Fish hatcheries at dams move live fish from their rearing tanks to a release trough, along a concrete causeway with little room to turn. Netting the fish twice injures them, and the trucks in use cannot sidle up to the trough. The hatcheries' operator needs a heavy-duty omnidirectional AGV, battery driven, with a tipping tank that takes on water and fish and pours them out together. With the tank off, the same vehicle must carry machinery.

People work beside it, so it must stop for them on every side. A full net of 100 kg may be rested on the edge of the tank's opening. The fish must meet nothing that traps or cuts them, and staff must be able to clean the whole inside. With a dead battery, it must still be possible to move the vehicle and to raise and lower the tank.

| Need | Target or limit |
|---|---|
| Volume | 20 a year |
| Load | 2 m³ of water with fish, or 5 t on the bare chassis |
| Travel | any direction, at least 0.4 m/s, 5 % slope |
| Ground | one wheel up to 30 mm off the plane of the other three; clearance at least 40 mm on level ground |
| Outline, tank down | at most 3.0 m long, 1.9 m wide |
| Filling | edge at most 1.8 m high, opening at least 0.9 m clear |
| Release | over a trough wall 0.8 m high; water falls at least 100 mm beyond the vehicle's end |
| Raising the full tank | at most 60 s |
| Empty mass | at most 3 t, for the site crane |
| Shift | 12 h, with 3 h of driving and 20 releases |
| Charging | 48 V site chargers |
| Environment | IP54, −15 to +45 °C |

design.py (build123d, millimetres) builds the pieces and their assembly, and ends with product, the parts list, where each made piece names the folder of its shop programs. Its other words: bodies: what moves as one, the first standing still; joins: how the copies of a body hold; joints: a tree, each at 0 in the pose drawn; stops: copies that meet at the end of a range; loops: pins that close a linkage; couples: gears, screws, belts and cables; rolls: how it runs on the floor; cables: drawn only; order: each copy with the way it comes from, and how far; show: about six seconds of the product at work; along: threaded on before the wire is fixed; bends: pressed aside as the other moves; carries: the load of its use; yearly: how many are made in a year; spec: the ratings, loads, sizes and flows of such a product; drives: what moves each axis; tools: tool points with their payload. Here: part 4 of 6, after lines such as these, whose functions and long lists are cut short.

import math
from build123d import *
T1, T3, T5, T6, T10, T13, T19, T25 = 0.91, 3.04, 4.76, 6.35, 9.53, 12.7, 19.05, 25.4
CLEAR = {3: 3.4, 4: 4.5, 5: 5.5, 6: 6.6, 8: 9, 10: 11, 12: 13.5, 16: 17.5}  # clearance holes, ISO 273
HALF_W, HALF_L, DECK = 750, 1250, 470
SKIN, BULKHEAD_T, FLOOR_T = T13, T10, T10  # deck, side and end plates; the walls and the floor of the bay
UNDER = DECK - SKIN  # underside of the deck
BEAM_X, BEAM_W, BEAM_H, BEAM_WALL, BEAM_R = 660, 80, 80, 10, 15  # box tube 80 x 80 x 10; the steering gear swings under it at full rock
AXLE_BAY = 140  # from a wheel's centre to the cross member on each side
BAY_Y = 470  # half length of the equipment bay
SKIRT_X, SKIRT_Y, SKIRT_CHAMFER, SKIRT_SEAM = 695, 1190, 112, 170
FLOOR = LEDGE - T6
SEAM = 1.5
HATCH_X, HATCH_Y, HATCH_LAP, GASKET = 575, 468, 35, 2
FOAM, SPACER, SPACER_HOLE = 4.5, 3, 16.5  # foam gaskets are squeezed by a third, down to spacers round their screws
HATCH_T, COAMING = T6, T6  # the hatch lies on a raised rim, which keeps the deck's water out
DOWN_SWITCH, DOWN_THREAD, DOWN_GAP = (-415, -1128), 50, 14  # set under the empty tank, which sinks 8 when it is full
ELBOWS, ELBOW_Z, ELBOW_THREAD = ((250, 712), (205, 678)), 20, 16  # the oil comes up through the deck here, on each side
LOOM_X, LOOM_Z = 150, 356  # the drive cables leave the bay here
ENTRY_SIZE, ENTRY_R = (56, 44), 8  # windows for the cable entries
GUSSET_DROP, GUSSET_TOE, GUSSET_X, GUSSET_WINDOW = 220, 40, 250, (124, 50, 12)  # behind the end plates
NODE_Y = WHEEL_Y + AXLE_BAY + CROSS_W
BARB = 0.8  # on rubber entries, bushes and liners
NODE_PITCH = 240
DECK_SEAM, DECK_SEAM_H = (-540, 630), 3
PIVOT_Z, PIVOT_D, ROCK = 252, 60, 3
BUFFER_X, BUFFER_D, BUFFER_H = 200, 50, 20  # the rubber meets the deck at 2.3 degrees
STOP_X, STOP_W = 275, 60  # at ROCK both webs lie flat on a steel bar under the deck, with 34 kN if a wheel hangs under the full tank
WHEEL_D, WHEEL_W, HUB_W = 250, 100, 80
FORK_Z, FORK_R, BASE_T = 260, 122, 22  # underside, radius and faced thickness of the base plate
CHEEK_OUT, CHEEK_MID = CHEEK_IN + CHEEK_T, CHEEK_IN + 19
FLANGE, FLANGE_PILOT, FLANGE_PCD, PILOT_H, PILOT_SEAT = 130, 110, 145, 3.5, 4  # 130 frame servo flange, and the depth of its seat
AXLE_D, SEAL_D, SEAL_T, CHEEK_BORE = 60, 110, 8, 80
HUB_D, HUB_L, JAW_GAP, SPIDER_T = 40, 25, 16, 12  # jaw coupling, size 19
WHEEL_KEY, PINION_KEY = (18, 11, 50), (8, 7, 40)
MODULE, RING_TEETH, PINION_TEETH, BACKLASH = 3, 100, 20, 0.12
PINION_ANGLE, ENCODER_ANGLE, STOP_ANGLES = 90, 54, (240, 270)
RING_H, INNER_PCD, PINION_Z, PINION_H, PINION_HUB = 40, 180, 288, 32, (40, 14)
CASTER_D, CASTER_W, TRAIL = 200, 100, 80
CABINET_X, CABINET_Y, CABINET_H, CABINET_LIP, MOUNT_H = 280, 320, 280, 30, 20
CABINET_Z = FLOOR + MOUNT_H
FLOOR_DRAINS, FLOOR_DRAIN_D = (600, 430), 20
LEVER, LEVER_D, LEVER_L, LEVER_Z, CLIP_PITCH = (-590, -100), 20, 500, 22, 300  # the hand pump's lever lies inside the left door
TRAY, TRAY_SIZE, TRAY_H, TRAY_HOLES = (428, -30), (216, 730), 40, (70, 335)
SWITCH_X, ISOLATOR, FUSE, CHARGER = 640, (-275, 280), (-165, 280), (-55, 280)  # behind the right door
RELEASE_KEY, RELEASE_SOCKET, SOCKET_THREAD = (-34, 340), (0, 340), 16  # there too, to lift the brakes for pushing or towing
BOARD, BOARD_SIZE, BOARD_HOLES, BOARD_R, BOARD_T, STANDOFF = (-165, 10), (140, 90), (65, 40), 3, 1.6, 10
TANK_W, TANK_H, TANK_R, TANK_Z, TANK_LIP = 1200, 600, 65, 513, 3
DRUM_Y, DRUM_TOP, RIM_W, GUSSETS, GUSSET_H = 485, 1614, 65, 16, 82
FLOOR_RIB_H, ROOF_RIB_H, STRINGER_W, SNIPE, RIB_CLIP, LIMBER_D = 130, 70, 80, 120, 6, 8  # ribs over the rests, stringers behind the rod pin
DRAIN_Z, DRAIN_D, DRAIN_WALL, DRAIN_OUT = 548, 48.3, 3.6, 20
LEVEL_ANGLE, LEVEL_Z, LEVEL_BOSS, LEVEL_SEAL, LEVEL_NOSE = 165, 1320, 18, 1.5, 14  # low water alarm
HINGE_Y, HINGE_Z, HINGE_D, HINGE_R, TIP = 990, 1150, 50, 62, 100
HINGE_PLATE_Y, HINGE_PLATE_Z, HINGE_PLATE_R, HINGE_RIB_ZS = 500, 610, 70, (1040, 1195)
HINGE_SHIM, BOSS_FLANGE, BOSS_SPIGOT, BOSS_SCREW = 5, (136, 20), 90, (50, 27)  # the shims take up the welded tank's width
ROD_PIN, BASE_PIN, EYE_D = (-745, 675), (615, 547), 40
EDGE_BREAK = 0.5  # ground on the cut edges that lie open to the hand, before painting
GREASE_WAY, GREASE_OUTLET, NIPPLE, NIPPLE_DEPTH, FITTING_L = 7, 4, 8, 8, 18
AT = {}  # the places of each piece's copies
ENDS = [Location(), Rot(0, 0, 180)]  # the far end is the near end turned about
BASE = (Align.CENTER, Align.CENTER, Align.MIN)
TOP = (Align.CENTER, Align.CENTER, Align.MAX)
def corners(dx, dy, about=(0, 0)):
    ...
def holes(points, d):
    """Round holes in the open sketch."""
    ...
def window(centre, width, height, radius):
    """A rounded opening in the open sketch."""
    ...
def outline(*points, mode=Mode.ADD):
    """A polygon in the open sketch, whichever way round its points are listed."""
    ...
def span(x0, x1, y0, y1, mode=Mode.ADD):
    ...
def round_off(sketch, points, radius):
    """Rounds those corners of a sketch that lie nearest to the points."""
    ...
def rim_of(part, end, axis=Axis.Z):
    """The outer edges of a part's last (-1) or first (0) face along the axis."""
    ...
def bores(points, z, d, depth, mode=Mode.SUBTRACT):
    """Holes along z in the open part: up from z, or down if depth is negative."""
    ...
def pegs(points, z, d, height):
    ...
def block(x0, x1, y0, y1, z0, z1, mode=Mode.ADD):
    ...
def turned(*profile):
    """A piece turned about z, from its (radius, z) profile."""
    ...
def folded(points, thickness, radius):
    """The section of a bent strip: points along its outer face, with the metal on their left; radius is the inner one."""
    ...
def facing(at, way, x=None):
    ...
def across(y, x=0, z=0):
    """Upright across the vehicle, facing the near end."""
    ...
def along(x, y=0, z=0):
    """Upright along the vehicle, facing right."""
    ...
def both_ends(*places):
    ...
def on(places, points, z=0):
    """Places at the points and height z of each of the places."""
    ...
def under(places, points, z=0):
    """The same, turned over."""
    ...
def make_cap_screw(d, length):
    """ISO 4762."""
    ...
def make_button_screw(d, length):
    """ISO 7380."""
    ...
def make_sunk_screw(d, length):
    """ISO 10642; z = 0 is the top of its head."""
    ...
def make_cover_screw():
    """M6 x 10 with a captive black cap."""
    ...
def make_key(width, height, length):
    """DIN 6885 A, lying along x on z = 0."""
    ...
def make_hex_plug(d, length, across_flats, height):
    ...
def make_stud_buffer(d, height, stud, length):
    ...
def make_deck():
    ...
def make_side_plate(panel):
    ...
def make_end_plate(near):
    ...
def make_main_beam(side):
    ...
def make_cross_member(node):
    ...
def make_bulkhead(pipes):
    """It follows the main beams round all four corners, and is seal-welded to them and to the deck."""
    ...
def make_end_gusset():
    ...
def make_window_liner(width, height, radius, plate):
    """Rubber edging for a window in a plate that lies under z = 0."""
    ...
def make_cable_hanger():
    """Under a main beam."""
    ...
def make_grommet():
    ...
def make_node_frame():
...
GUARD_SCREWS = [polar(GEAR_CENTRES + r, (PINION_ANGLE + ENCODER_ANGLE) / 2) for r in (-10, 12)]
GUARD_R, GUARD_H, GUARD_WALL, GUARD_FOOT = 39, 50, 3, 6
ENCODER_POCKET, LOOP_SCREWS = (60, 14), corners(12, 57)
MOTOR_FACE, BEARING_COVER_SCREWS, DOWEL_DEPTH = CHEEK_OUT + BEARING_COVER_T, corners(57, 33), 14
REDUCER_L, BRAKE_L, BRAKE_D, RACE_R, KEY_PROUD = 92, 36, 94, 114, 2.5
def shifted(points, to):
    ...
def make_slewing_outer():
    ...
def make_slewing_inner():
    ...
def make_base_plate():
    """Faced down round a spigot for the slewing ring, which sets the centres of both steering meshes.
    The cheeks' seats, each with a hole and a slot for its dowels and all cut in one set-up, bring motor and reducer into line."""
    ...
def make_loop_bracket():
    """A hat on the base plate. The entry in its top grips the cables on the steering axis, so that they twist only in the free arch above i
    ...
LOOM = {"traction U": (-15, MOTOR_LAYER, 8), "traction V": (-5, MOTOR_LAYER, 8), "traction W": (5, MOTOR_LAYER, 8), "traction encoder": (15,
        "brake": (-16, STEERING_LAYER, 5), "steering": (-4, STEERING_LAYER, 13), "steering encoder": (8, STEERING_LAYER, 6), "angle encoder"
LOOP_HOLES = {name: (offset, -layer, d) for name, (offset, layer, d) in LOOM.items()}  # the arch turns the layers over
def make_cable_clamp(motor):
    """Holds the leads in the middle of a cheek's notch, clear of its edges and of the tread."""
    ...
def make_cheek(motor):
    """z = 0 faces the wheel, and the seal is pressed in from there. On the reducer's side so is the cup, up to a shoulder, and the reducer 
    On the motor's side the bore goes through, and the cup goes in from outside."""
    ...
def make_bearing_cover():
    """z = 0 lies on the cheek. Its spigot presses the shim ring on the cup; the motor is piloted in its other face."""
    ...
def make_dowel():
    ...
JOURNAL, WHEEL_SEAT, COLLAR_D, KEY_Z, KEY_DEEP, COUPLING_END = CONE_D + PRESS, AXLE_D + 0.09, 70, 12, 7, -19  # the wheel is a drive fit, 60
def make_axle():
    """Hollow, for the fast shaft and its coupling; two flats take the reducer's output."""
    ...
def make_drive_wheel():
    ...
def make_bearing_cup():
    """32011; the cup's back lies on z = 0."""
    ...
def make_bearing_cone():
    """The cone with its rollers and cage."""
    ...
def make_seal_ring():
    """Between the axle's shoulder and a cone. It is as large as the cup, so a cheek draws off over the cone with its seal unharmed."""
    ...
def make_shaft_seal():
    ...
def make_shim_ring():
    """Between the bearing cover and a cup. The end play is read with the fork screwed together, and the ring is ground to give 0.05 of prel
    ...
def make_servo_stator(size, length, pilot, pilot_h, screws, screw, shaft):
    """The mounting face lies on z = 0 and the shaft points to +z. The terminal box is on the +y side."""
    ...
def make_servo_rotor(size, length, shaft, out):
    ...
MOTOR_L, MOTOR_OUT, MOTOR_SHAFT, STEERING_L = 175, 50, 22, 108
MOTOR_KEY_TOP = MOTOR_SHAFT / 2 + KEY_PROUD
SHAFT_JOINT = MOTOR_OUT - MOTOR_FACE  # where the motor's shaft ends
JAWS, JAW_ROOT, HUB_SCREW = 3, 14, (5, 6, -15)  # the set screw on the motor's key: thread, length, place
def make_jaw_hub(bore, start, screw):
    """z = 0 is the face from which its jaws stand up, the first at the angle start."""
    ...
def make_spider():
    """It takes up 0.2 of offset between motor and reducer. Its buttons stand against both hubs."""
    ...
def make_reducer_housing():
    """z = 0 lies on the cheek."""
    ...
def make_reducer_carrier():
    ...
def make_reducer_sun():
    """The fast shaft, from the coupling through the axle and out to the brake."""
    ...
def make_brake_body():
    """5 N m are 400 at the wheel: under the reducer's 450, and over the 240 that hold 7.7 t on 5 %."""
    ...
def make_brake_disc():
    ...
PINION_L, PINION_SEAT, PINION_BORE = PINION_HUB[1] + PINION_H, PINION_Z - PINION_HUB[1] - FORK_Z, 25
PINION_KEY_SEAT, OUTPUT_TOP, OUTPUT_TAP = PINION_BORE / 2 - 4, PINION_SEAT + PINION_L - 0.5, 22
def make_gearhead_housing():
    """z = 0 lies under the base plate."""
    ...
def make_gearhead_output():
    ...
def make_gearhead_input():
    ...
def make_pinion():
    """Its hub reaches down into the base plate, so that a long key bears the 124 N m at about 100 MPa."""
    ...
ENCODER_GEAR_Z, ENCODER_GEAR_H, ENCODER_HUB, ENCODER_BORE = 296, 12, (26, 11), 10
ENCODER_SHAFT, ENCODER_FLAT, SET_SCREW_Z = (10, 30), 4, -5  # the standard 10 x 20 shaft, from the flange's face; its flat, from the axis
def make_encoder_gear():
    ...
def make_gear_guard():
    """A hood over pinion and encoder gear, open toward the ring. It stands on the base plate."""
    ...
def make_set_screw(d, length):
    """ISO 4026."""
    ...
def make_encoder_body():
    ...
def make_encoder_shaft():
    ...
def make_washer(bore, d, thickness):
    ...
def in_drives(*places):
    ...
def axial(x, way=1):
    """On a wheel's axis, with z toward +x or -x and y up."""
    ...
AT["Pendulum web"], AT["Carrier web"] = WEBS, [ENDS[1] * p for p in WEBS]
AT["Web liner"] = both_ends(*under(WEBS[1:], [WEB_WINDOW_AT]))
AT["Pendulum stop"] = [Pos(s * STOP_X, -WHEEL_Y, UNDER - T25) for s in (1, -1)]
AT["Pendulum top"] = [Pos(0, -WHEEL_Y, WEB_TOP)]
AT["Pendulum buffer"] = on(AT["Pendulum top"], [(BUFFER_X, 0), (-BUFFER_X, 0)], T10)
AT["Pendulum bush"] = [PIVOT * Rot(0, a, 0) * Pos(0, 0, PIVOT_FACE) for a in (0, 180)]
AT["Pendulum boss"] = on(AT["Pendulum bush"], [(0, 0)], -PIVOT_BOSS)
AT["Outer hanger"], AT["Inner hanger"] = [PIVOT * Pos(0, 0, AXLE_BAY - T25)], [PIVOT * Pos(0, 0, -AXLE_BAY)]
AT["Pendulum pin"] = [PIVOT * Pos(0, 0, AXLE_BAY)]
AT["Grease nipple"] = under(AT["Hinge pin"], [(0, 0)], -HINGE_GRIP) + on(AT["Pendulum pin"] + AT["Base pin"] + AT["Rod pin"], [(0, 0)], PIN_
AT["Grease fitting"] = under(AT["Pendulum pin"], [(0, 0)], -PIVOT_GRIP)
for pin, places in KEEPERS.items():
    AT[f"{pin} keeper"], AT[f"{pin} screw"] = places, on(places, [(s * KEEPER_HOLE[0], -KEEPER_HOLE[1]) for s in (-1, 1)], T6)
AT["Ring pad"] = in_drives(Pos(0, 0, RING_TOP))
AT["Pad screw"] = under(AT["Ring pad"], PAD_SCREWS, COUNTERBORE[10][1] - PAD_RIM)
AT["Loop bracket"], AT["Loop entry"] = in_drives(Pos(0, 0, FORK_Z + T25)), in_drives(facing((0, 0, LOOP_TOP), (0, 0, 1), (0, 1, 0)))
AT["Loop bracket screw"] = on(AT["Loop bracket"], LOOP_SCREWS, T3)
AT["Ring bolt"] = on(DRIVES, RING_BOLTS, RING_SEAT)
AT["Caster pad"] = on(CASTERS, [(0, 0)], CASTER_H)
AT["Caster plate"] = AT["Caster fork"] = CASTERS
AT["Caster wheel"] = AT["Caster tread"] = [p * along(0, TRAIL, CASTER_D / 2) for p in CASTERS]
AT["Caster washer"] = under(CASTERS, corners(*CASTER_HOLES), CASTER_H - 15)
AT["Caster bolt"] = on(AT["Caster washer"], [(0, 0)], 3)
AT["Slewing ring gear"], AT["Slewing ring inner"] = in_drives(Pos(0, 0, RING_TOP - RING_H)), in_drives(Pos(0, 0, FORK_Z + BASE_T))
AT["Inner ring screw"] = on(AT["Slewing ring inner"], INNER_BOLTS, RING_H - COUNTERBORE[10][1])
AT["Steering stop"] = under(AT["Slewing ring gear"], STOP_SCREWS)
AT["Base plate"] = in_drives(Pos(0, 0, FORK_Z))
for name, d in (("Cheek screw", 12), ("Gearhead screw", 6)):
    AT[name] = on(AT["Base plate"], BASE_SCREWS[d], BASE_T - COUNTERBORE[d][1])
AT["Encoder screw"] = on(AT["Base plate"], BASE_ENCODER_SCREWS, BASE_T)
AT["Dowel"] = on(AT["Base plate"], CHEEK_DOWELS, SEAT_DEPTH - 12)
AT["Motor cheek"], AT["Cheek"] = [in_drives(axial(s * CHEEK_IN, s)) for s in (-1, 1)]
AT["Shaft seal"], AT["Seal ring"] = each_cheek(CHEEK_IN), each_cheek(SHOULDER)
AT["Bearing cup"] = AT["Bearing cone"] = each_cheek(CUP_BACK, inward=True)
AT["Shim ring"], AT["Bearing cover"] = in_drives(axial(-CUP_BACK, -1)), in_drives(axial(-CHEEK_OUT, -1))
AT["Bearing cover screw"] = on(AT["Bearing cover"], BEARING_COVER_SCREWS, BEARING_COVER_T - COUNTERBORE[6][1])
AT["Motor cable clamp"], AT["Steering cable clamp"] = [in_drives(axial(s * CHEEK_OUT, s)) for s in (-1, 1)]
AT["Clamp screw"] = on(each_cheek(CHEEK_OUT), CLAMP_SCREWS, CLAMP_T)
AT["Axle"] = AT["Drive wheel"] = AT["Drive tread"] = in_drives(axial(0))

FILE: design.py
AT["Motor hub"], AT["Spider"] = in_drives(axial(SHAFT_JOINT)), in_drives(axial(SHAFT_JOINT + JAW_GAP / 2))
AT["Reducer hub"] = under(AT["Motor hub"], [(0, 0)], JAW_GAP)
AT["Hub screw"] = [p * along(MOTOR_KEY_TOP + HUB_SCREW[1], 0, HUB_SCREW[2]) for p in AT["Motor hub"]]
AT["Wheel key"] = [p * facing((AXLE_D / 2 - KEY_DEEP, 0, KEY_Z), (1, 0, 0), (0, 0, 1)) for p in AT["Axle"]]
AT["Traction stator"] = AT["Traction rotor"] = in_drives(axial(-MOTOR_FACE))
AT["Reducer housing"] = AT["Reducer carrier"] = AT["Reducer sun"] = in_drives(axial(CHEEK_OUT))
AT["Flange screw"], AT["Motor screw"] = on(AT["Reducer housing"], FLANGE_SCREWS, 12), under(AT["Traction stator"], FLANGE_SCREWS, -12)
AT["Brake body"] = AT["Brake disc"] = in_drives(axial(CHEEK_OUT + REDUCER_L))
AT["Brake screw"] = on(AT["Brake body"], BRAKE_SCREWS, BRAKE_L)
MESH = 180 + 180 / PINION_TEETH  # turns a tooth gap toward the ring
AT["Gearhead housing"] = AT["Gearhead input"] = in_drives(Pos(*PINION_XY, FORK_Z) * Rot(0, 0, PINION_ANGLE + 180))
AT["Gearhead output"] = in_drives(Pos(*PINION_XY, FORK_Z) * Rot(0, 0, PINION_ANGLE + MESH))
AT["Steering rotor"] = on(AT["Gearhead housing"], [(0, 0)], -GEARHEAD_L)
AT["Steering stator"] = AT["Steering rotor"]
AT["Steering motor screw"] = under(AT["Steering stator"], STEERING_SCREWS, -12)
AT["Pinion"] = on(AT["Gearhead output"], [(0, 0)], PINION_Z - FORK_Z)
AT["Pinion key"] = [p * facing((PINION_KEY_SEAT, 0, PINION_SEAT + PINION_L / 2), (1, 0, 0), (0, 0, 1)) for p in AT["Gearhead output"]]
AT["Pinion washer"], AT["Pinion screw"] = on(AT["Pinion"], [(0, 0)], PINION_H), on(AT["Pinion"], [(0, 0)], PINION_H + 2.5)
AT["Encoder body"] = in_drives(Pos(*ENCODER_XY, FORK_Z + ENCODER_POCKET[1]))
AT["Encoder shaft"] = [p * Rot(0, 0, ENCODER_ANGLE + MESH) for p in AT["Encoder body"]]
AT["Encoder gear"] = in_drives(Pos(*ENCODER_XY, ENCODER_GEAR_Z) * Rot(0, 0, ENCODER_ANGLE + MESH))
AT["Gear guard"] = on(AT["Base plate"], [(0, 0)], BASE_T)
AT["Guard screw"] = on(AT["Gear guard"], GUARD_SCREWS, GUARD_FOOT)
AT["Set screw"] = [p * facing((-ENCODER_FLAT - 8, 0, SET_SCREW_Z), (-1, 0, 0)) for p in AT["Encoder gear"]]


# ---------------------------------------------------------------- equipment bay
SHELF_Z = CABINET_Z + T3 + T6  # top of the mounting plate
CABINET_TOP = CABINET_Z + CABINET_H
MOUNTS = corners(CABINET_X - 30, CABINET_Y - 28)
LID_SCREWS = [(s * (CABINET_X + CABINET_LIP - 12), y) for s in (-1, 1) for y in (25 - CABINET_Y, 0, CABINET_Y - 25)]
TRAY_SCREWS = [p for s in (1, -1) for p in corners(*TRAY_HOLES, (s * TRAY[0], TRAY[1]))]
SIDE_ENTRY_Y, NUT_PILOT = 50, 7
SIDE_LOOM = {"third": (-18, 10, 6), "minus": (-3, 10, 12), "plus": (15, 10, 12), "first": (-18, -10, 6), "trunk": (-3, -10, 10), "fourth": (7, -10, 5), "second": (15, -10, 6)}
# Units screwed to the mounting plate by two feet: centre, then length, width and height
TRACTION_DRIVE, STEERING_DRIVE = ((LOOM_X - 20, -235), (200, 60, 150)), ((LOOM_X, -150), (160, 45, 150))
DISTRIBUTOR, CONTACTORS = ((0, 0), (90, 70, 70)), [((x, 215), (80, 60, 80)) for x in (50, 190)]
DIN_RAIL, DIN_L, DIN_H = (-125, -190), 290, 7.5
# Modules on the rail: place along it, width, length, height
DIN = {"Converter": (-105, 40, 110, 100), "Terminal block": (-55, 56, 60, 48), "Safety relay": (-2, 45, 100, 110), "Controller": (63, 80, 100, 70), "Radio receiver": (123, 36, 90, 60)}
DIN_SCREWS = [(s * (DIN_L / 2 - 10), 0) for s in (-1, 1)]
BATTERY_SIZE, PUMP_BASE = (200, 620, 200), 8
VALVE_TOP, MANIFOLD, HAND_PUMP_L, HAND_PUMP_SCREWS = 205, (-65, -35, 115), 80, corners(30, 25)  # the hand pump sits on the manifold's outer face
HEADERS = {"supply": (-46, -34), "bus": (44, -34), "valves": (-42, 34), "sensors": (42, 34)}  # the plugs on the I/O board
SWITCH_PITCH = 76


def feet(length):
    return [(s * (length / 2 + 8), 0) for s in (-1, 1)]


FOOTED = [(unit[0], unit[1][0]) for unit in (DISTRIBUTOR, *CONTACTORS)] + [((s * x, s * y), size[0]) for (x, y), size in (TRACTION_DRIVE, STEERING_DRIVE) for s in (1, -1)]
UNIT_SCREWS = [p for at, length in FOOTED for p in shifted(feet(length), at)]
CLIPS = [(LEVER[0], LEVER[1] + s * CLIP_PITCH / 2) for s in (-1, 1)]


def make_floor():
    with BuildPart() as floor:
        with BuildSketch():
            Rectangle(2 * (SKIRT_X - T5), 2 * (BAY_Y + BULKHEAD_T + 12))
            holes(MOUNTS + TRAY_SCREWS, 8)
            holes(CLIPS, 5)
            holes(corners(*FLOOR_DRAINS), FLOOR_DRAIN_D)
        extrude(amount=FLOOR_T)
        chamfer(rim_of(floor, 0), EDGE_BREAK)
    return floor.part


def make_breather_drain():
    with BuildPart() as drain:
        add(make_hex_plug(FLOOR_DRAIN_D, 9, 24, 8))
        bores([(0, 0)], -9, 12, 12)
    return drain.part


def make_cabinet():
    """Floor and two sides, with lips for the lid."""
    x, top = CABINET_X, CABINET_H
    with BuildPart() as cabinet:
        with BuildSketch(Plane.XZ) as section:
            right = [(x, 0), (x, top - T3), (x + CABINET_LIP, top - T3), (x + CABINET_LIP, top), (x - T3, top), (x - T3, T3)]
            outline(*right, *[(-u, v) for u, v in right[::-1]])
            round_off(section, [(s * u, v) for s in (-1, 1) for u, v in ((x, 0), (x - T3, top))], 4 + T3)
            round_off(section, [(s * u, v) for s in (-1, 1) for u, v in ((x - T3, T3), (x, top - T3))], 4)
        extrude(amount=CABINET_Y, both=True)
        bores(MOUNTS, 0, CLEAR[8], T3)
        bores(LID_SCREWS, top, NUT_PILOT, -T3)
        for s in (-1, 1):
            with BuildSketch(Plane(along(s * x, s * SIDE_ENTRY_Y, LOOM_Z - CABINET_Z))):
                RectangleRounded(*ENTRY_SIZE, ENTRY_R)
            extrude(amount=-s * T3, mode=Mode.SUBTRACT)
    return cabinet.part


def make_weld_nut():
    """DIN 929 M5; its pilot stands in the sheet's hole."""
    with BuildPart() as nut:
        add(make_ring_nut(5, 10, 4))
        pegs([(0, 0)], 0, NUT_PILOT - 0.02, 0.7)
        bores([(0, 0)], 0, 5, 0.7)
    return nut.part


def make_mounting_plate():
    """Carries all of the cabinet's units and spreads the drives' heat; it lifts out wired."""
    with BuildPart() as plate:
        with BuildSketch():
            RectangleRounded(2 * CABINET_X - 20, 2 * CABINET_Y - 20, 8)
            holes(MOUNTS, CLEAR[8])
            holes(UNIT_SCREWS + shifted(DIN_SCREWS, DIN_RAIL), 5)
            holes(corners(*BOARD_HOLES, BOARD), 3)
        extrude(amount=T6)
    return plate.part


def make_cabinet_end():
    with BuildPart() as end:
        with BuildSketch() as plan:
            span(T3 - CABINET_X, CABINET_X - T3, T3, CABINET_H)
            fillet(plan.vertices().group_by(Axis.Y)[0], 4)
            window((LOOM_X, LOOM_Z - CABINET_Z), *ENTRY_SIZE, ENTRY_R)
        extrude(amount=T3)
    return end.part


def make_cabinet_lid(thickness, ring=False):
    with BuildPart() as lid:
        with BuildSketch():
            RectangleRounded(2 * (CABINET_X + CABINET_LIP), 2 * CABINET_Y + 12, 6)
            holes(LID_SCREWS, 10.5 if ring else CLEAR[5])
            if ring:
                window((0, 0), 2 * CABINET_X - 20, 2 * CABINET_Y - 24, 10)
        extrude(amount=thickness)
    return lid.part


def make_cable_entry(cables, barbed=True):
    """A split rubber entry, pushed into its window from outside."""
    with BuildPart() as entry:
        with BuildSketch():
            RectangleRounded(ENTRY_SIZE[0] + 12, ENTRY_SIZE[1] + 12, 14)
        extrude(amount=5)
        with BuildSketch():
            RectangleRounded(*ENTRY_SIZE, ENTRY_R)
        extrude(amount=-7)
        if barbed:
            with BuildSketch(Plane.XY.offset(-T3)):
                RectangleRounded(ENTRY_SIZE[0] + 2 * BARB, ENTRY_SIZE[1] + 2 * BARB, ENTRY_R + BARB)
            extrude(amount=T3 - 7, taper=20)
        for offset, layer, d in cables.values():
            bores([(offset, layer)], 5, d + 0.6, -12)
    return entry.part


def make_rubber_mount():
    with BuildPart() as mount:
        Cylinder(15, MOUNT_H, align=BASE)
        Cylinder(4, 9, align=TOP)
        bores([(0, 0)], MOUNT_H, 8, -9)
    return mount.part


def footed_case(length, width, height, screw=5):
    """A unit's case with a foot at each end."""
    with BuildPart() as case:
        Box(length, width, height, align=BASE)
        fillet(case.edges().filter_by(Axis.Z), 3)
        block(-length / 2 - 16, length / 2 + 16, -10, 10, 0, 3)
        bores(feet(length), 0, CLEAR[screw], 3)
    return case.part


SOCKET_H = 8


def make_servo_drive(length, width, height, sockets):
    with BuildPart() as drive:
        add(footed_case(length, width, height))
        with Locations(*[(x, -width / 2, height / 2) for x in range(16 - length // 2, length // 2 - 10, 12)]):
            Box(7, 24, height, mode=Mode.SUBTRACT)  # heat sink
        block(sockets - 24, sockets + 24, -9, 9, height, height + SOCKET_H)  # motor, encoder, brake and brake release plugs
        block(8 - length / 2, 32 - length / 2, -9, 9, height, height + SOCKET_H)  # supply
        block(length / 2 - 34, length / 2 - 8, -7, 7, height, height + SOCKET_H)  # CAN in and out
        block(length / 2 - 53, length / 2 - 37, -7, 7, height, height + SOCKET_H)  # safe torque off, in and out
    return drive.part


def make_power_unit(length, width, height):
    """Contactor or distribution block: shrouded terminals on top."""
    with BuildPart() as unit:
        add(footed_case(length, width, height))
        for s in (-1, 1):
            block(s * 6, s * (length / 2 - 3), 4 - width / 2, width / 2 - 4, height, height + SOCKET_H)
    return unit.part


def make_din_rail():
    """EN 60715, 35 x 7.5."""
    right = [(13.5, 0), (13.5, DIN_H - 1), (17.5, DIN_H - 1), (17.5, DIN_H), (12.5, DIN_H), (12.5, 1)]
    with BuildPart() as rail:
        with BuildSketch(Plane.YZ):
            outline(*right, *[(-y, z) for y, z in right[::-1]])
        extrude(amount=DIN_L / 2, both=True)
        bores(DIN_SCREWS, 0, CLEAR[5], 1)
    return rail.part


def make_din_module(width, length, height):
    """z = 0 lies on the rail; two sprung claws reach under its lips."""
    with BuildPart() as module:
        Box(width, length, height, align=BASE)
        chamfer(module.edges().filter_by(Axis.X).group_by(Axis.Z)[-1], 8)
        with BuildSketch(Plane.YZ):
            for s in (-1, 1):
                outline((s * 17.5, 0), (s * 17.5, -1), (s * 16.9, -1), (s * 17.9, -4), (s * 19, -4), (s * 19, 0))
        extrude(amount=width / 2 - 2, both=True)
        block(3 - width / 2, width / 2 - 3, -20, 20, height, height + SOCKET_H)  # plugs
    return module.part


def make_board():
    """The I/O board: it reads the tank's sensors and switches the tipping valves and the pump."""
    with BuildPart() as board:
        with BuildSketch():
            RectangleRounded(*BOARD_SIZE, BOARD_R)
            holes(corners(*BOARD_HOLES), 3.2)
        extrude(amount=BOARD_T)
    return board.part


def make_standoff():
    with BuildPart() as standoff:
        with BuildSketch():
            RegularPolygon(2.75, 6, major_radius=False)
        extrude(amount=STANDOFF)
        Cylinder(1.5, 6, align=TOP)
        bores([(0, 0)], STANDOFF, 3, -6)
    return standoff.part


def make_tray():
    """Four folded sides."""
    r = 4
    x, y = TRAY_SIZE[0] / 2, TRAY_SIZE[1] / 2
    with BuildPart() as tray:
        for plane, half, run in ((Plane.XZ, x, y), (Plane.YZ, y, x)):
            with BuildSketch(plane):
                add(folded([(-half, TRAY_H), (-half, 0), (half, 0), (half, TRAY_H)], T3, r))
            extrude(amount=run - r - T3, both=True)
        bores(corners(*TRAY_HOLES), 0, CLEAR[8], T3)
    return tray.part


def make_battery():
    x, y, z = BATTERY_SIZE
    with BuildPart() as battery:
        Box(x, y, z, align=BASE)
        fillet(battery.edges().filter_by(Axis.Z), 6)
        block(-90, 90, -TRAY_HOLES[1] - 15, TRAY_HOLES[1] + 15, 0, PUMP_BASE)
        bores(corners(*TRAY_HOLES), 0, CLEAR[8], PUMP_BASE)
        block(-25, 25, -195, -40, z, z + SOCKET_H)  # power, charge and CAN plugs
        for s in (-1, 1):
            block(-50, 50, s * 270, s * 282, z, z + 20)  # handles
            block(-40, 40, s * 270, s * 282, z, z + 12, Mode.SUBTRACT)
    return battery.part


OIL_NECK, OIL_TANK_SCREWS = across(10, 0, 95), [(-30, 324), (30, 324)]
MANIFOLD_FACE = facing(MANIFOLD, (-1, 0, 0), (0, -1, 0))


def make_pump():
    """Motor, gear pump and manifold on their base, with relief and direction valves."""
    with BuildPart() as pump:
        block(-90, 90, -TRAY_HOLES[1] - 15, TRAY_HOLES[1] + 15, 0, PUMP_BASE)
        bores(corners(*TRAY_HOLES), 0, CLEAR[8], PUMP_BASE)
        block(-65, 65, -80, 10, PUMP_BASE, 160)
        block(-40, 40, -76, 6, 160, VALVE_TOP)
        with Locations(along(0, -35, 182)):
            Cylinder(20, 180)  # the two solenoids
        with Locations(*on([MANIFOLD_FACE], HAND_PUMP_SCREWS)):
            Cylinder(4, 14, align=TOP, mode=Mode.SUBTRACT)
        with Locations(across(-80, 0, 95)):
            Cylinder(62, 220, align=BASE)
        fillet(pump.edges().filter_by(GeomType.CIRCLE).filter_by(lambda rim: rim.radius > 60).sort_by(Axis.Y)[0], 12)
        block(-25, 25, -250, -180, 150, 185)  # starter solenoid
        with Locations(OIL_NECK):
            Cylinder(55, 12, align=TOP)
        bores(OIL_TANK_SCREWS, 0, 6, PUMP_BASE)
    return pump.part


def make_hand_pump():
    """It draws from the oil tank and feeds either line, so it raises the tank, or opens the counterbalance valves and lowers it.
    The lever goes in through the left door and swings level."""
    with BuildPart() as pump:
        block(-40, 40, -35, 35, 0, HAND_PUMP_L)
        bores(HAND_PUMP_SCREWS, 0, CLEAR[8], HAND_PUMP_L)
        bores(HAND_PUMP_SCREWS, HAND_PUMP_L, 14, 12 - HAND_PUMP_L)
        pegs([(0, 0)], HAND_PUMP_L, 14, 8)
        block(-20, 20, -5, 5, HAND_PUMP_L + 8, HAND_PUMP_L + 22)  # raise, off, lower
        with Locations(across(35, 0, 55)):
            Cylinder(18, 38, align=TOP)
        pegs([(0, 55)], 55, 28, 80)
        bores([(0, 55)], 75, LEVER_D + 0.5, 60)
    return pump.part


def make_pump_lever():
    r = LEVER_D / 2
    return turned((r - 2, 0), (r, 0), (r, LEVER_L - 90), (r + 3, LEVER_L - 90), (r + 3, LEVER_L), (0, LEVER_L), (0, LEVER_L - 3), (r - 2, LEVER_L - 3))


def make_lever_clip():
    r = LEVER_D / 2
    with BuildPart() as clip:
        with BuildSketch(Plane.XZ):
            span(-r - 2.5, r + 2.5, 0, LEVER_Z + 7)
            holes([(0, LEVER_Z)], LEVER_D)
            span(0.6 - r, r - 0.6, LEVER_Z, LEVER_Z + 7, Mode.SUBTRACT)
        extrude(amount=8, both=True)
        bores([(0, 0)], 0, CLEAR[5], 4)
        bores([(0, 0)], 4, 10.5, LEVER_Z)
    return clip.part


def make_oil_tank():
    with BuildPart() as tank:
        block(-90, 90, 10, 310, PUMP_BASE, 180)
        fillet(tank.edges().filter_by(Axis.Y), 25)
        block(-70, 70, 13, 307, 20, 170, Mode.SUBTRACT)
        pegs([(0, 260)], 180, 44, 20)  # filler and breather
        with Locations(OIL_NECK):
            Cylinder(55, 12, align=TOP, mode=Mode.SUBTRACT)
        block(-45, 45, 310, 334, PUMP_BASE, PUMP_BASE + 4)
        bores(OIL_TANK_SCREWS, PUMP_BASE, CLEAR[6], 4)
    return tank.part


def make_switch_plate():
    with BuildPart() as plate:
        with BuildSketch():
            span(ISOLATOR[0] - 70, RELEASE_SOCKET[0] + 20, FLOOR, UNDER - BEAM_H)
            holes([RELEASE_KEY], 22.3)
            holes([RELEASE_SOCKET], SOCKET_THREAD)
            for y, z in (ISOLATOR, FUSE, CHARGER):
                window((y, z), 58, 58, 5)
                holes([(y + s * SWITCH_PITCH / 2, z) for s in (-1, 1)], 5)
        extrude(amount=T5)
    return plate.part


def panel_unit(depth):
    with BuildPart() as unit:
        with BuildSketch():
            RectangleRounded(SWITCH_PITCH + 16, 70, 8)
            holes([(s * SWITCH_PITCH / 2, 0) for s in (-1, 1)], CLEAR[5])
        extrude(amount=3)
        with BuildSketch():
            RectangleRounded(56, 56, 6)
        extrude(amount=-depth)
    return unit.part


def make_isolator():
    with BuildPart() as isolator:
        add(panel_unit(85))
        pegs([(0, 0)], 3, 52, 12)
        block(-7, 7, -26, 26, 15, 36)
    return isolator.part


def make_fuse():
    with BuildPart() as holder:
        add(panel_unit(85))
        with BuildSketch(Plane.XY.offset(3)):
            RectangleRounded(60, 62, 6)  # the carrier that pulls both fuses
        extrude(amount=18)
        block(-20, 20, -5, 5, 21, 33)
    return holder.part


def make_charge_socket():
    with BuildPart() as socket:
        add(panel_unit(70))
        pegs([(0, 0)], 3, 50, 24)
        bores([(-10, 0), (10, 0)], 27, 10, -20)
    return socket.part

KEY_DEPTH, SOCKET_DEPTH = 45, 24


def make_release_key():
    """While its key is held over, the brakes are lifted and the stop circuit is open."""
    with BuildPart() as switch:
        Cylinder(15, 9, align=BASE)
        chamfer(switch.edges().sort_by(Axis.Z)[-1], 1.5)
        Cylinder(11, 16, align=TOP)
        block(-7.5, 7.5, -7.5, 7.5, -KEY_DEPTH, -16)  # its contacts
        with BuildSketch(Plane.YZ):
            span(-4, 4, 9, 24)
            with Locations((0, 32)):
                RectangleRounded(24, 20, 7)
        extrude(amount=1, both=True)
    return switch.part


NODE_SIZE, TILT_SIZE = (NODE_PITCH - 16, 44, 32), (TILT_PITCH - 16, 40, 22)
ROWS = [Pos(0, 0, SHELF_Z) * end for end in ENDS]
AT["Rubber mount"] = [Pos(x, y, FLOOR) for x, y in MOUNTS]
AT["Cabinet"] = [Pos(0, 0, CABINET_Z)]
AT["Cabinet end"] = both_ends(across(T3 - CABINET_Y, 0, CABINET_Z))
AT["Mounting plate"] = [Pos(0, 0, CABINET_Z + T3)]
AT["Mount screw"] = on(AT["Mounting plate"], MOUNTS, T6)
AT["Lid gasket"], AT["Cabinet lid"] = [Pos(0, 0, CABINET_TOP)], [Pos(0, 0, CABINET_TOP + SPACER)]
AT["Lid nut"], AT["Lid spacer"], AT["Lid screw"] = [on(AT["Lid gasket"], LID_SCREWS, z) for z in (-T3, 0, SPACER + T5)]
AT["End entry"] = both_ends(across(-CABINET_Y, LOOM_X, LOOM_Z))
AT["Bulkhead entry"] = both_ends(across(-BAY_Y - BULKHEAD_T, LOOM_X, LOOM_Z))
AT["Side entry"] = both_ends(along(CABINET_X, SIDE_ENTRY_Y, LOOM_Z))
AT["Traction drive"], AT["Steering drive"] = on(ROWS, [TRACTION_DRIVE[0]]), on(ROWS, [STEERING_DRIVE[0]])
AT["Distributor"], AT["DIN rail"] = [[Pos(*at, SHELF_Z)] for at in (DISTRIBUTOR[0], DIN_RAIL)]
AT["Contactor"] = [Pos(*at, SHELF_Z) for at, _ in CONTACTORS]
AT["Unit screw"], AT["DIN rail screw"] = on(ROWS[:1], UNIT_SCREWS, 3), on(AT["DIN rail"], DIN_SCREWS, 1)
for name, (x, *size) in DIN.items():
    AT[name] = on(AT["DIN rail"], [(x, 0)], DIN_H)
AT["Standoff"] = on(ROWS[:1], corners(*BOARD_HOLES, BOARD))
AT["Board"] = [Pos(*BOARD, SHELF_Z + STANDOFF)]
AT["Board screw"] = on(AT["Board"], corners(*BOARD_HOLES), BOARD_T)
AT["Tray"] = [Pos(s * TRAY[0], TRAY[1], FLOOR) for s in (1, -1)]
AT["Battery"], AT["Pump"] = [[p * Pos(0, 0, T3)] for p in AT["Tray"]]
AT["Oil tank"] = AT["Pump"]
AT["Hand pump"] = [AT["Pump"][0] * MANIFOLD_FACE]
AT["Hand pump screw"] = on(AT["Hand pump"], HAND_PUMP_SCREWS, 12)
AT["Lever clip"], AT["Pump lever"] = [Pos(x, y, FLOOR) for x, y in CLIPS], [across(LEVER[1] + LEVER_L / 2, LEVER[0], FLOOR + LEVER_Z)]
AT["Clip screw"] = on(AT["Lever clip"], [(0, 0)], 4)
AT["Oil tank screw"] = on(AT["Pump"], OIL_TANK_SCREWS, PUMP_BASE + 4)
AT["Tray screw"] = on(AT["Tray"], corners(*TRAY_HOLES), T3 + PUMP_BASE)
AT["Switch plate"] = [along(SWITCH_X)]
AT["Isolator"], AT["Fuse"], AT["Charge socket"] = [[along(SWITCH_X + T5, *at)] for at in (ISOLATOR, FUSE, CHARGER)]
AT["Switch screw"] = on(AT["Isolator"] + AT["Fuse"] + AT["Charge socket"], [(s * SWITCH_PITCH / 2, 0) for s in (-1, 1)], 3)
AT["Release key"], AT["Release socket"] = [[along(SWITCH_X + T5, *at)] for at in (RELEASE_KEY, RELEASE_SOCKET)]
AT["Release key nut"] = on(AT["Release key"], [(0, 0)], -T5)
AT["End node"] = both_ends(across(-NODE_Y, 0, CROSS_Z))
AT["Node screw"] = on(AT["End node"], feet(NODE_SIZE[0]), 3)
AT["Tilt sensor"] = [Pos(-TILT_SENSOR[0], TILT_SENSOR[1], HINGE_RIB_ZS[1] + T13)]
AT["Tilt sensor screw"] = on(AT["Tilt sensor"], feet(TILT_SIZE[0]), 3)


def copies(piece, name):
    return [place * piece for place in AT[name]]


if __name__ == "__main__":
    assembly = Compound(children=[
        *copies(make_deck(), "Deck"),  # Deck
        *copies(make_side_plate(True), "Right side plate"),  # Right side plate
        *copies(make_side_plate(False), "Left side plate"),  # Left side plate
        *copies(make_end_plate(True), "Near end plate"),  # Near end plate
        *copies(make_end_plate(False), "Far end plate"),  # Far end plate
        *copies(make_main_beam(1), "Right main beam"),  # Right main beam
        *copies(make_main_beam(-1), "Left main beam"),  # Left main beam
        *copies(make_cross_member(True), "Outer cross member"),  # Outer cross member
        *copies(make_cross_member(False), "Inner cross member"),  # Inner cross member
        *copies(make_bulkhead(False), "Bulkhead"),  # Bulkhead
        *copies(make_bulkhead(True), "Far bulkhead"),  # Far bulkhead
        *copies(make_end_gusset(), "End gusset"),  # End gusset
        *copies(make_cable_hanger(), "Cable hanger"),  # Cable hanger
        *copies(make_grommet(), "Grommet"),  # Grommet
        *copies(make_grommet(), "Pipe grommet"),  # Pipe grommet
        *copies(make_window_liner(*GUSSET_WINDOW, T13), "Gusset liner"),  # Gusset liner
        *copies(make_strip(*SEAM_SEAL, DECK_SEAM_H), "Seam seal"),  # Seam seal
        *copies(make_tapping_strip(), "Tapping strip"),  # Tapping strip
        *copies(make_node_frame(), "Node frame"),  # Node frame
        *copies(make_strip(STOP_W, 2 * AXLE_BAY, T25), "Pendulum stop"),  # Pendulum stop
        *copies(make_lifting_boss(), "Lifting boss"),  # Lifting boss
        *copies(make_strip(*SIDE_SOFFIT, T5), "Side soffit"),  # Side soffit
        *copies(make_strip(*END_SOFFIT, T5), "End soffit"),  # End soffit
        *copies(make_skirt_quarter(), "Skirt quarter"),  # Skirt quarter
        *copies(make_apron_quarter(), "Apron quarter"),  # Apron quarter
        *copies(make_panel_frame(), "Panel frame"),  # Panel frame
        *copies(make_skirt_panel(), "Skirt panel"),  # Skirt panel
        *copies(make_button_screw(5, 10), "Skirt screw"),  # Skirt screw
        *copies(make_ledge_quarter(), "Ledge quarter"),  # Ledge quarter
        *copies(make_floor(), "Floor"),  # Floor
        *copies(make_breather_drain(), "Breather drain"),  # Breather drain
        *copies(make_corner_wall(), "Corner wall"),  # Corner wall
        *copies(make_scanner_shelf(), "Scanner shelf"),  # Scanner shelf
        *copies(make_door_frame(), "Door frame"),  # Door frame
        *copies(make_switch_plate(), "Switch plate"),  # Switch plate
        *copies(make_hanger(True), "Outer hanger"),  # Outer hanger
        *copies(make_hanger(False), "Inner hanger"),  # Inner hanger
        *copies(make_carrier_web(), "Carrier web"),  # Carrier web
        *copies(make_edge_rail(2 * LEDGE_X, END_RAIL_SCREWS, True), "End rail"),  # End rail
        *copies(make_edge_rail(SIDE_RAIL, SIDE_RAIL_HOLES), "Side rail"),  # Side rail
        *copies(make_button_screw(5, 8), "Rail screw"),  # Rail screw
        *copies(make_contact_edge(2 * LEDGE_X, 2), "End contact edge"),  # End contact edge
        *copies(make_contact_edge(LEDGE_Y - SEAM, 1), "Side contact edge"),  # Side contact edge
        *copies(make_corner_cover(False), "Right corner cover"),  # Right corner cover
        *copies(make_corner_cover(True), "Left corner cover"),  # Left corner cover
        *copies(make_corner_cap(), "Corner cap"),  # Corner cap
        *copies(make_stop_niche(), "Stop niche"),  # Stop niche
        *copies(make_cover_screw(), "Cover screw"),  # Cover screw
        *copies(make_stop_body(), "Stop button"),  # Stop button
        *copies(make_stop_head(), "Stop button head"),  # Stop button head
        *copies(make_ring_nut(22, 27, 6), "Stop button nut"),  # Stop button nut
        *copies(make_scanner(), "Scanner"),  # Scanner
        *copies(make_cap_screw(4, 10), "Scanner screw"),  # Scanner screw
        *copies(make_lamp(), "Lamp"),  # Lamp
        *copies(make_lamp_lens(), "Lamp lens"),  # Lamp lens
        *copies(make_status_lamp(), "Status lamp"),  # Status lamp
        *copies(make_status_lens(), "Status lens"),  # Status lens
        *copies(make_operator_panel(), "Operator panel"),  # Operator panel
        *copies(make_button_screw(4, 12), "Lamp screw"),  # Lamp screw
        *copies(make_threaded_sensor(20, 35, 28, 3), "Sonar"),  # Sonar
        *copies(make_access_plug(), "Access plug"),  # Access plug
        *copies(make_rating_plate(), "Rating plate"),  # Rating plate
        *copies(make_button_screw(3, 6), "Rating plate screw"),  # Rating plate screw
        *copies(make_lifting_swivel(), "Lifting swivel"),  # Lifting swivel
        *copies(make_lifting_link(), "Lifting link"),  # Lifting link
        *copies(make_door(), "Door"),  # Door
        *copies(make_door_seal(), "Door seal"),  # Door seal
        *copies(make_hinge_leaf(1), "Fixed leaf"),  # Fixed leaf
        *copies(make_hinge_leaf(-1), "Door leaf"),  # Door leaf
        *copies(make_button_screw(5, 12), "Fixed leaf screw"),  # Fixed leaf screw
        *copies(make_button_screw(5, 10), "Door leaf screw"),  # Door leaf screw
        *copies(make_lock_body(), "Lock body"),  # Lock body
        *copies(make_ring_nut(22, 27, 4), "Lock nut"),  # Lock nut
        *copies(make_lock_knob(), "Lock knob"),  # Lock knob
        *copies(make_lock_cam(), "Lock cam"),  # Lock cam
        *copies(make_hatch(COAMING, 8, True), "Coaming"),  # Coaming
        *copies(make_hatch(FOAM, SPACER_HOLE, True), "Hatch gasket"),  # Hatch gasket
        *copies(make_washer(8.4, 16, SPACER), "Hatch spacer"),  # Hatch spacer
        *copies(make_hatch(HATCH_T, CLEAR[8]), "Hatch"),  # Hatch
        *copies(make_button_screw(8, 10), "Hatch eye screw"),  # Hatch eye screw
        *copies(make_button_screw(8, 25), "Hatch screw"),  # Hatch screw
        *copies(make_drive_cover(GASKET, True), "Drive cover gasket"),  # Drive cover gasket
        *copies(make_drive_cover(T5), "Drive cover"),  # Drive cover
        *copies(make_button_screw(6, 16), "Drive cover screw"),  # Drive cover screw
        *copies(make_node_cover(), "Node cover"),  # Node cover
        *copies(make_sunk_screw(8, 25), "Node cover screw"),  # Node cover screw
        *copies(make_stud_buffer(70, TANK_Z - DECK, 10, 9), "Tank rest"),  # Tank rest
        *copies(make_threaded_sensor(18, DOWN_THREAD, 16, 8), "Down switch"),  # Down switch
        *copies(make_ring_nut(18, 24, 4), "Down switch nut"),  # Down switch nut
        *copies(make_deck_elbow(), "Deck elbow"),  # Deck elbow
        *copies(make_ring_nut(ELBOW_THREAD, 22, 6), "Elbow nut"),  # Elbow nut
        *copies(make_gland(), "Gland"),  # Gland
        *copies(make_antenna(), "Antenna"),  # Antenna
        *copies(make_tank_half(False), "Right tank half"),  # Right tank half
        *copies(make_tank_half(True), "Left tank half"),  # Left tank half
        *copies(make_drum(), "Drum"),  # Drum
        *copies(make_drum_floor(), "Drum floor"),  # Drum floor
        *copies(make_corner_filler(), "Corner filler"),  # Corner filler
        *copies(make_rim(), "Rim"),  # Rim
        *copies(make_rim_gusset(), "Rim gusset"),  # Rim gusset
        *copies(make_end_wall(), "End wall"),  # End wall
        *copies(make_floor_rib(), "Floor rib"),  # Floor rib
        *copies(make_sniped_rib(ROOF_RIB_END, ROOF_RIB_H, T6), "Roof rib"),  # Roof rib
        *copies(make_sniped_rib(DRUM_Y, STRINGER_W, T10), "Stringer"),  # Stringer
        *copies(make_air_flange(T13, 8), "Air flange"),  # Air flange
        *copies(make_air_flange(GASKET, CLEAR[8]), "Air gasket"),  # Air gasket
        *copies(make_air_valve(), "Air valve"),  # Air valve
        *copies(make_cap_screw(8, 20), "Air valve screw"),  # Air valve screw
        *copies(make_frame_rail(False), "Top frame rail"),  # Top frame rail
        *copies(make_frame_rail(True), "Bottom frame rail"),  # Bottom frame rail
        *copies(make_frame_post(), "Frame post"),  # Frame post
        *copies(make_end_rib(), "End rib"),  # End rib
        *copies(make_drain_pipe(), "Drain pipe"),  # Drain pipe
        *copies(make_drain_plate(T13, 8, DRAIN_D + 0.4), "Drain flange"),  # Drain flange
        *copies(make_drain_plate(GASKET, CLEAR[8], CLEAR[8]), "Drain gasket"),  # Drain gasket
        *copies(make_drain_plate(T6, CLEAR[8], CLEAR[8]), "Drain cover"),  # Drain cover
        *copies(make_cap_screw(8, 20), "Drain screw"),  # Drain screw
        *copies(make_drain_plug(), "Drain plug"),  # Drain plug
        *copies(make_level_boss(), "Level boss"),  # Level boss
        *copies(make_washer(19.3, 24, LEVEL_SEAL), "Level seal ring"),  # Level seal ring
        *copies(make_seal_lip(), "Level seal lip"),  # Level seal lip
        *copies(make_level_switch(), "Level switch"),  # Level switch
        *copies(make_remote(), "Remote"),  # Remote
        *copies(make_remote_guard(), "Remote guard"),  # Remote guard
        *copies(make_remote_rail(), "Remote rail"),  # Remote rail
        *copies(make_remote_stop(), "Remote stop"),  # Remote stop
        *copies(make_bracket_pad(), "Bracket pad"),  # Bracket pad
        *copies(make_bracket_lug(False), "Bracket lug"),  # Bracket lug
        *copies(make_bracket_lug(True), "Bracket cheek"),  # Bracket cheek
        *copies(make_bracket_wall(), "Bracket wall"),  # Bracket wall
        *copies(make_bracket_gusset(), "Bracket gusset"),  # Bracket gusset
        *copies(make_hinge_plate(False), "Hinge plate"),  # Hinge plate
        *copies(make_hinge_plate(True), "Lock plate"),  # Lock plate
        *copies(make_lock_quadrant(), "Lock quadrant"),  # Lock quadrant
        *copies(make_hinge_rib(False), "Hinge rib"),  # Hinge rib
        *copies(make_hinge_rib(True), "Sensor rib"),  # Sensor rib
        *copies(make_hinge_boss(), "Hinge boss"),  # Hinge boss
        *copies(make_cap_screw(12, 35), "Boss screw"),  # Boss screw
        *copies(make_hinge_race(), "Hinge race"),  # Hinge race
        *copies(make_hinge_ball(), "Hinge ball"),  # Hinge ball
        *copies(make_washer(HINGE_D + 0.1, 62, HINGE_SHIM), "Hinge shim"),  # Hinge shim
        *copies(make_upright_foot(), "Upright foot"),  # Upright foot

        *copies(make_upright_plate(False), "Upright plate"),  # Upright plate
        *copies(make_upright_plate(True), "Lock upright"),  # Lock upright
        *copies(make_bolt_body(), "Bolt body"),  # Bolt body
        *copies(make_bolt(), "Bolt"),  # Bolt
        *copies(make_upright_flange(), "Upright flange"),  # Upright flange
        *copies(make_upright_doubler(), "Upright doubler"),  # Upright doubler
        *copies(make_foot_lug(False), "Inner foot lug"),  # Inner foot lug
        *copies(make_foot_lug(True), "Outer foot lug"),  # Outer foot lug
        *copies(make_cap_screw(16, 40), "Foot bolt"),  # Foot bolt
        *copies(make_pin(HINGE_D, HINGE_GRIP, HINGE_GREASE), "Hinge pin"),  # Hinge pin
        *copies(make_keeper(), "Hinge pin keeper"),  # Hinge pin keeper
        *copies(make_button_screw(8, 16), "Hinge pin screw"),  # Hinge pin screw
        *copies(make_pin(EYE_D, BASE_GRIP, EYE_GREASE), "Base pin"),  # Base pin
        *copies(make_keeper(), "Base pin keeper"),  # Base pin keeper
        *copies(make_button_screw(8, 16), "Base pin screw"),  # Base pin screw
        *copies(make_pin(EYE_D, ROD_GRIP, EYE_GREASE), "Rod pin"),  # Rod pin
        *copies(make_keeper(), "Rod pin keeper"),  # Rod pin keeper
        *copies(make_button_screw(8, 16), "Rod pin screw"),  # Rod pin screw
        *copies(make_pin(PIVOT_D, PIVOT_GRIP, PIVOT_GREASE), "Pendulum pin"),  # Pendulum pin
        *copies(make_keeper(), "Pendulum pin keeper"),  # Pendulum pin keeper
        *copies(make_button_screw(8, 16), "Pendulum pin screw"),  # Pendulum pin screw
        *copies(make_grease_nipple(), "Grease nipple"),  # Grease nipple
        *copies(make_hex_plug(NIPPLE, 5.5, 12, FITTING_L), "Grease fitting"),  # Grease fitting
        *copies(make_grease_point(), "Grease point"),  # Grease point
        *copies(make_cylinder_barrel(), "Cylinder barrel"),  # Cylinder barrel
        *copies(make_cylinder_rod(), "Cylinder rod"),  # Cylinder rod
        *copies(make_hose_swivel(), "Hose swivel"),  # Hose swivel
        *copies(make_hex_plug(PORT_THREAD, PORT_DEPTH, 22, 6), "Port plug"),  # Port plug
        *copies(make_pendulum_web(), "Pendulum web"),  # Pendulum web
        *copies(make_pendulum_top(), "Pendulum top"),  # Pendulum top
        *copies(make_boss(PIVOT_D, PIVOT_BOSS), "Pendulum boss"),  # Pendulum boss
        *copies(make_bush(PIVOT_D), "Pendulum bush"),  # Pendulum bush
        *copies(make_stud_buffer(BUFFER_D, BUFFER_H, 10, 9), "Pendulum buffer"),  # Pendulum buffer
        *copies(make_ring_pad(), "Ring pad"),  # Ring pad
        *copies(make_cap_screw(10, 35), "Pad screw"),  # Pad screw
        *copies(make_caster_pad(), "Caster pad"),  # Caster pad
        *copies(make_window_liner(*LOOM_WINDOW, T19), "Web liner"),  # Web liner
        *copies(make_loop_bracket(), "Loop bracket"),  # Loop bracket
        *copies(make_cable_entry(LOOP_HOLES), "Loop entry"),  # Loop entry
        *copies(make_button_screw(6, 12), "Loop bracket screw"),  # Loop bracket screw
        *copies(make_cap_screw(12, 45), "Ring bolt"),  # Ring bolt
        *copies(make_washer(17, 30, 3), "Caster washer"),  # Caster washer
        *copies(make_cap_screw(16, 35), "Caster bolt"),  # Caster bolt
        *copies(make_caster_plate(), "Caster plate"),  # Caster plate
        *copies(make_caster_fork(), "Caster fork"),  # Caster fork
        *copies(make_caster_wheel(), "Caster wheel"),  # Caster wheel
        *copies(make_tread(CASTER_D, CASTER_D - 36, CASTER_W), "Caster tread"),  # Caster tread
        *copies(make_slewing_outer(), "Slewing ring gear"),  # Slewing ring gear
        *copies(make_slewing_inner(), "Slewing ring inner"),  # Slewing ring inner
        *copies(make_cap_screw(10, 45), "Inner ring screw"),  # Inner ring screw
        *copies(make_cap_screw(10, 16), "Steering stop"),  # Steering stop
        *copies(make_base_plate(), "Base plate"),  # Base plate
        *copies(make_cheek(False), "Cheek"),  # Cheek
        *copies(make_cheek(True), "Motor cheek"),  # Motor cheek
        *copies(make_cap_screw(12, 30), "Cheek screw"),  # Cheek screw
        *copies(make_dowel(), "Dowel"),  # Dowel
        *copies(make_axle(), "Axle"),  # Axle
        *copies(make_key(*WHEEL_KEY), "Wheel key"),  # Wheel key
        *copies(make_drive_wheel(), "Drive wheel"),  # Drive wheel
        *copies(make_tread(WHEEL_D, WHEEL_D - 44, WHEEL_W), "Drive tread"),  # Drive tread
        *copies(make_shaft_seal(), "Shaft seal"),  # Shaft seal
        *copies(make_seal_ring(), "Seal ring"),  # Seal ring
        *copies(make_bearing_cup(), "Bearing cup"),  # Bearing cup
        *copies(make_bearing_cone(), "Bearing cone"),  # Bearing cone
        *copies(make_shim_ring(), "Shim ring"),  # Shim ring
        *copies(make_bearing_cover(), "Bearing cover"),  # Bearing cover
        *copies(make_cap_screw(6, 25), "Bearing cover screw"),  # Bearing cover screw
        *copies(make_cable_clamp(True), "Motor cable clamp"),  # Motor cable clamp
        *copies(make_cable_clamp(False), "Steering cable clamp"),  # Steering cable clamp
        *copies(make_cap_screw(5, 20), "Clamp screw"),  # Clamp screw
        *copies(make_servo_stator(FLANGE, MOTOR_L, FLANGE_PILOT, PILOT_H, FLANGE_SCREWS, 8, MOTOR_SHAFT), "Traction stator"),  # Traction stator
        *copies(make_servo_rotor(FLANGE, MOTOR_L, MOTOR_SHAFT, MOTOR_OUT), "Traction rotor"),  # Traction rotor
        *copies(make_cap_screw(8, 45), "Motor screw"),  # Motor screw
        *copies(make_jaw_hub(MOTOR_SHAFT, 180 / JAWS, True), "Motor hub"),  # Motor hub
        *copies(make_set_screw(*HUB_SCREW[:2]), "Hub screw"),  # Hub screw
        *copies(make_spider(), "Spider"),  # Spider
        *copies(make_jaw_hub(19, 0, False), "Reducer hub"),  # Reducer hub
        *copies(make_reducer_housing(), "Reducer housing"),  # Reducer housing
        *copies(make_reducer_carrier(), "Reducer carrier"),  # Reducer carrier
        *copies(make_reducer_sun(), "Reducer sun"),  # Reducer sun
        *copies(make_cap_screw(8, 25), "Flange screw"),  # Flange screw
        *copies(make_brake_body(), "Brake body"),  # Brake body
        *copies(make_brake_disc(), "Brake disc"),  # Brake disc
        *copies(make_cap_screw(5, 45), "Brake screw"),  # Brake screw
        *copies(make_gearhead_housing(), "Gearhead housing"),  # Gearhead housing
        *copies(make_gearhead_output(), "Gearhead output"),  # Gearhead output
        *copies(make_gearhead_input(), "Gearhead input"),  # Gearhead input
        *copies(make_cap_screw(6, 25), "Gearhead screw"),  # Gearhead screw
        *copies(make_servo_stator(80, STEERING_L, 70, 3, STEERING_SCREWS, 5, 19), "Steering stator"),  # Steering stator
        *copies(make_servo_rotor(80, STEERING_L, 19, 35), "Steering rotor"),  # Steering rotor
        *copies(make_cap_screw(5, 20), "Steering motor screw"),  # Steering motor screw
        *copies(make_pinion(), "Pinion"),  # Pinion
        *copies(make_key(*PINION_KEY), "Pinion key"),  # Pinion key
        *copies(make_washer(10.5, 30, 2.5), "Pinion washer"),  # Pinion washer
        *copies(make_button_screw(10, 20), "Pinion screw"),  # Pinion screw
        *copies(make_encoder_body(), "Encoder body"),  # Encoder body
        *copies(make_encoder_shaft(), "Encoder shaft"),  # Encoder shaft
        *copies(make_button_screw(4, 16), "Encoder screw"),  # Encoder screw
        *copies(make_encoder_gear(), "Encoder gear"),  # Encoder gear
        *copies(make_gear_guard(), "Gear guard"),  # Gear guard
        *copies(make_cap_screw(5, 20), "Guard screw"),  # Guard screw
        *copies(make_set_screw(4, 8), "Set screw"),  # Set screw
        *copies(make_rubber_mount(), "Rubber mount"),  # Rubber mount
        *copies(make_cabinet(), "Cabinet"),  # Cabinet
        *copies(make_cabinet_end(), "Cabinet end"),  # Cabinet end
        *copies(make_weld_nut(), "Lid nut"),  # Lid nut
        *copies(make_mounting_plate(), "Mounting plate"),  # Mounting plate
        *copies(make_button_screw(8, 16), "Mount screw"),  # Mount screw
        *copies(make_cabinet_lid(FOAM, True), "Lid gasket"),  # Lid gasket
        *copies(make_washer(5.3, 10, SPACER), "Lid spacer"),  # Lid spacer
        *copies(make_cabinet_lid(T5), "Cabinet lid"),  # Cabinet lid
        *copies(make_button_screw(5, 16), "Lid screw"),  # Lid screw
        *copies(make_cable_entry(LOOM), "End entry"),  # End entry
        *copies(make_cable_entry(LOOM, False), "Bulkhead entry"),  # Bulkhead entry
        *copies(make_cable_entry(SIDE_LOOM), "Side entry"),  # Side entry
        *copies(make_servo_drive(*TRACTION_DRIVE[1], LOOM_X - TRACTION_DRIVE[0][0]), "Traction drive"),  # Traction drive
        *copies(make_servo_drive(*STEERING_DRIVE[1], 0), "Steering drive"),  # Steering drive
        *copies(make_power_unit(*DISTRIBUTOR[1]), "Distributor"),  # Distributor
        *copies(make_power_unit(*CONTACTORS[0][1]), "Contactor"),  # Contactor
        *copies(make_fuse(), "Fuse"),  # Fuse
        *copies(make_din_rail(), "DIN rail"),  # DIN rail
        *copies(make_button_screw(5, 8), "Unit screw"),  # Unit screw
        *copies(make_button_screw(5, 6), "DIN rail screw"),  # DIN rail screw
        *copies(make_din_module(*DIN["Converter"][1:]), "Converter"),  # Converter
        *copies(make_din_module(*DIN["Terminal block"][1:]), "Terminal block"),  # Terminal block
        *copies(make_din_module(*DIN["Safety relay"][1:]), "Safety relay"),  # Safety relay
        *copies(make_din_module(*DIN["Controller"][1:]), "Controller"),  # Controller
        *copies(make_din_module(*DIN["Radio receiver"][1:]), "Radio receiver"),  # Radio receiver
        *copies(make_standoff(), "Standoff"),  # Standoff
        *copies(make_board(), "Board"),  # Board
        *copies(make_button_screw(3, 6), "Board screw"),  # Board screw
        *copies(make_tray(), "Tray"),  # Tray
        *copies(make_battery(), "Battery"),  # Battery
        *copies(make_pump(), "Pump"),  # Pump
        *copies(make_oil_tank(), "Oil tank"),  # Oil tank
        *copies(make_cap_screw(6, 10), "Oil tank screw"),  # Oil tank screw
        *copies(make_hand_pump(), "Hand pump"),  # Hand pump
        *copies(make_cap_screw(8, 25), "Hand pump screw"),  # Hand pump screw
        *copies(make_pump_lever(), "Pump lever"),  # Pump lever
        *copies(make_lever_clip(), "Lever clip"),  # Lever clip
        *copies(make_button_screw(5, 12), "Clip screw"),  # Clip screw
        *copies(make_cap_screw(8, 20), "Tray screw"),  # Tray screw
        *copies(make_isolator(), "Isolator"),  # Isolator
        *copies(make_charge_socket(), "Charge socket"),  # Charge socket
        *copies(make_button_screw(5, 8), "Switch screw"),  # Switch screw
        *copies(make_release_key(), "Release key"),  # Release key
        *copies(make_ring_nut(22, 27, 5), "Release key nut"),  # Release key nut
        *copies(make_hex_plug(SOCKET_THREAD, SOCKET_DEPTH, 20, 14), "Release socket"),  # Release socket
        *copies(footed_case(*NODE_SIZE, 6), "End node"),  # End node
        *copies(make_cap_screw(6, 12), "Node screw"),  # Node screw
        *copies(footed_case(*TILT_SIZE), "Tilt sensor"),  # Tilt sensor
        *copies(make_button_screw(5, 12), "Tilt sensor screw"),  # Tilt sensor screw
    ])


# ---------------------------------------------------------------- the product's words
S235, S355, ALLOY, BRONZE, EPDM = "mild steel S235", "structural steel S355", "alloy steel 42CrMo4", "phosphor bronze", "rubber EPDM"
YELLOW, DARK, GREY, RED, BLACK, TREAD = "#ffa500 paint", "#2a2a2c paint", "light grey paint", "#c0281e paint", "black plastic", "#d2742a plastic"
LINING = "#d9ddd8 paint"
STOP_BUTTON = "emergency stop button 22 mm, 30 mm low head, twist release, 2 NC"
LAMP, STATUS_LAMP = "round LED lamp 94, 24 V 5 W, IP67", "twin LED status lamp 24 V 1 W, IP67"
LIFTING_RING, DOOR_HINGE, LOCK = "swivel lifting ring M24, 4 t", "surface hinge 40 x 52", "quarter-turn cam lock 22 with wing knob"
REMOTE_UNIT, BONDED_SEAL = "radio remote control with two sticks, stop button and hold-to-run back-off switch", "bonded seal M16, 16.7 x 24 x 1.5, nitrile, 400 bar"
CYLINDER = "hydraulic cylinder 60/45 x 1050, bronze-bushed eyes for 40 mm pins, G3/8, counterbalance valves 4.5:1, 180 bar"
HINGE_BEARING, SPRING_BOLT = "spherical plain bearing GE 50 ES-2RS, 50 x 75 x 35", "hardened spring bolt 20, stroke 25, M30x2, with rest position"
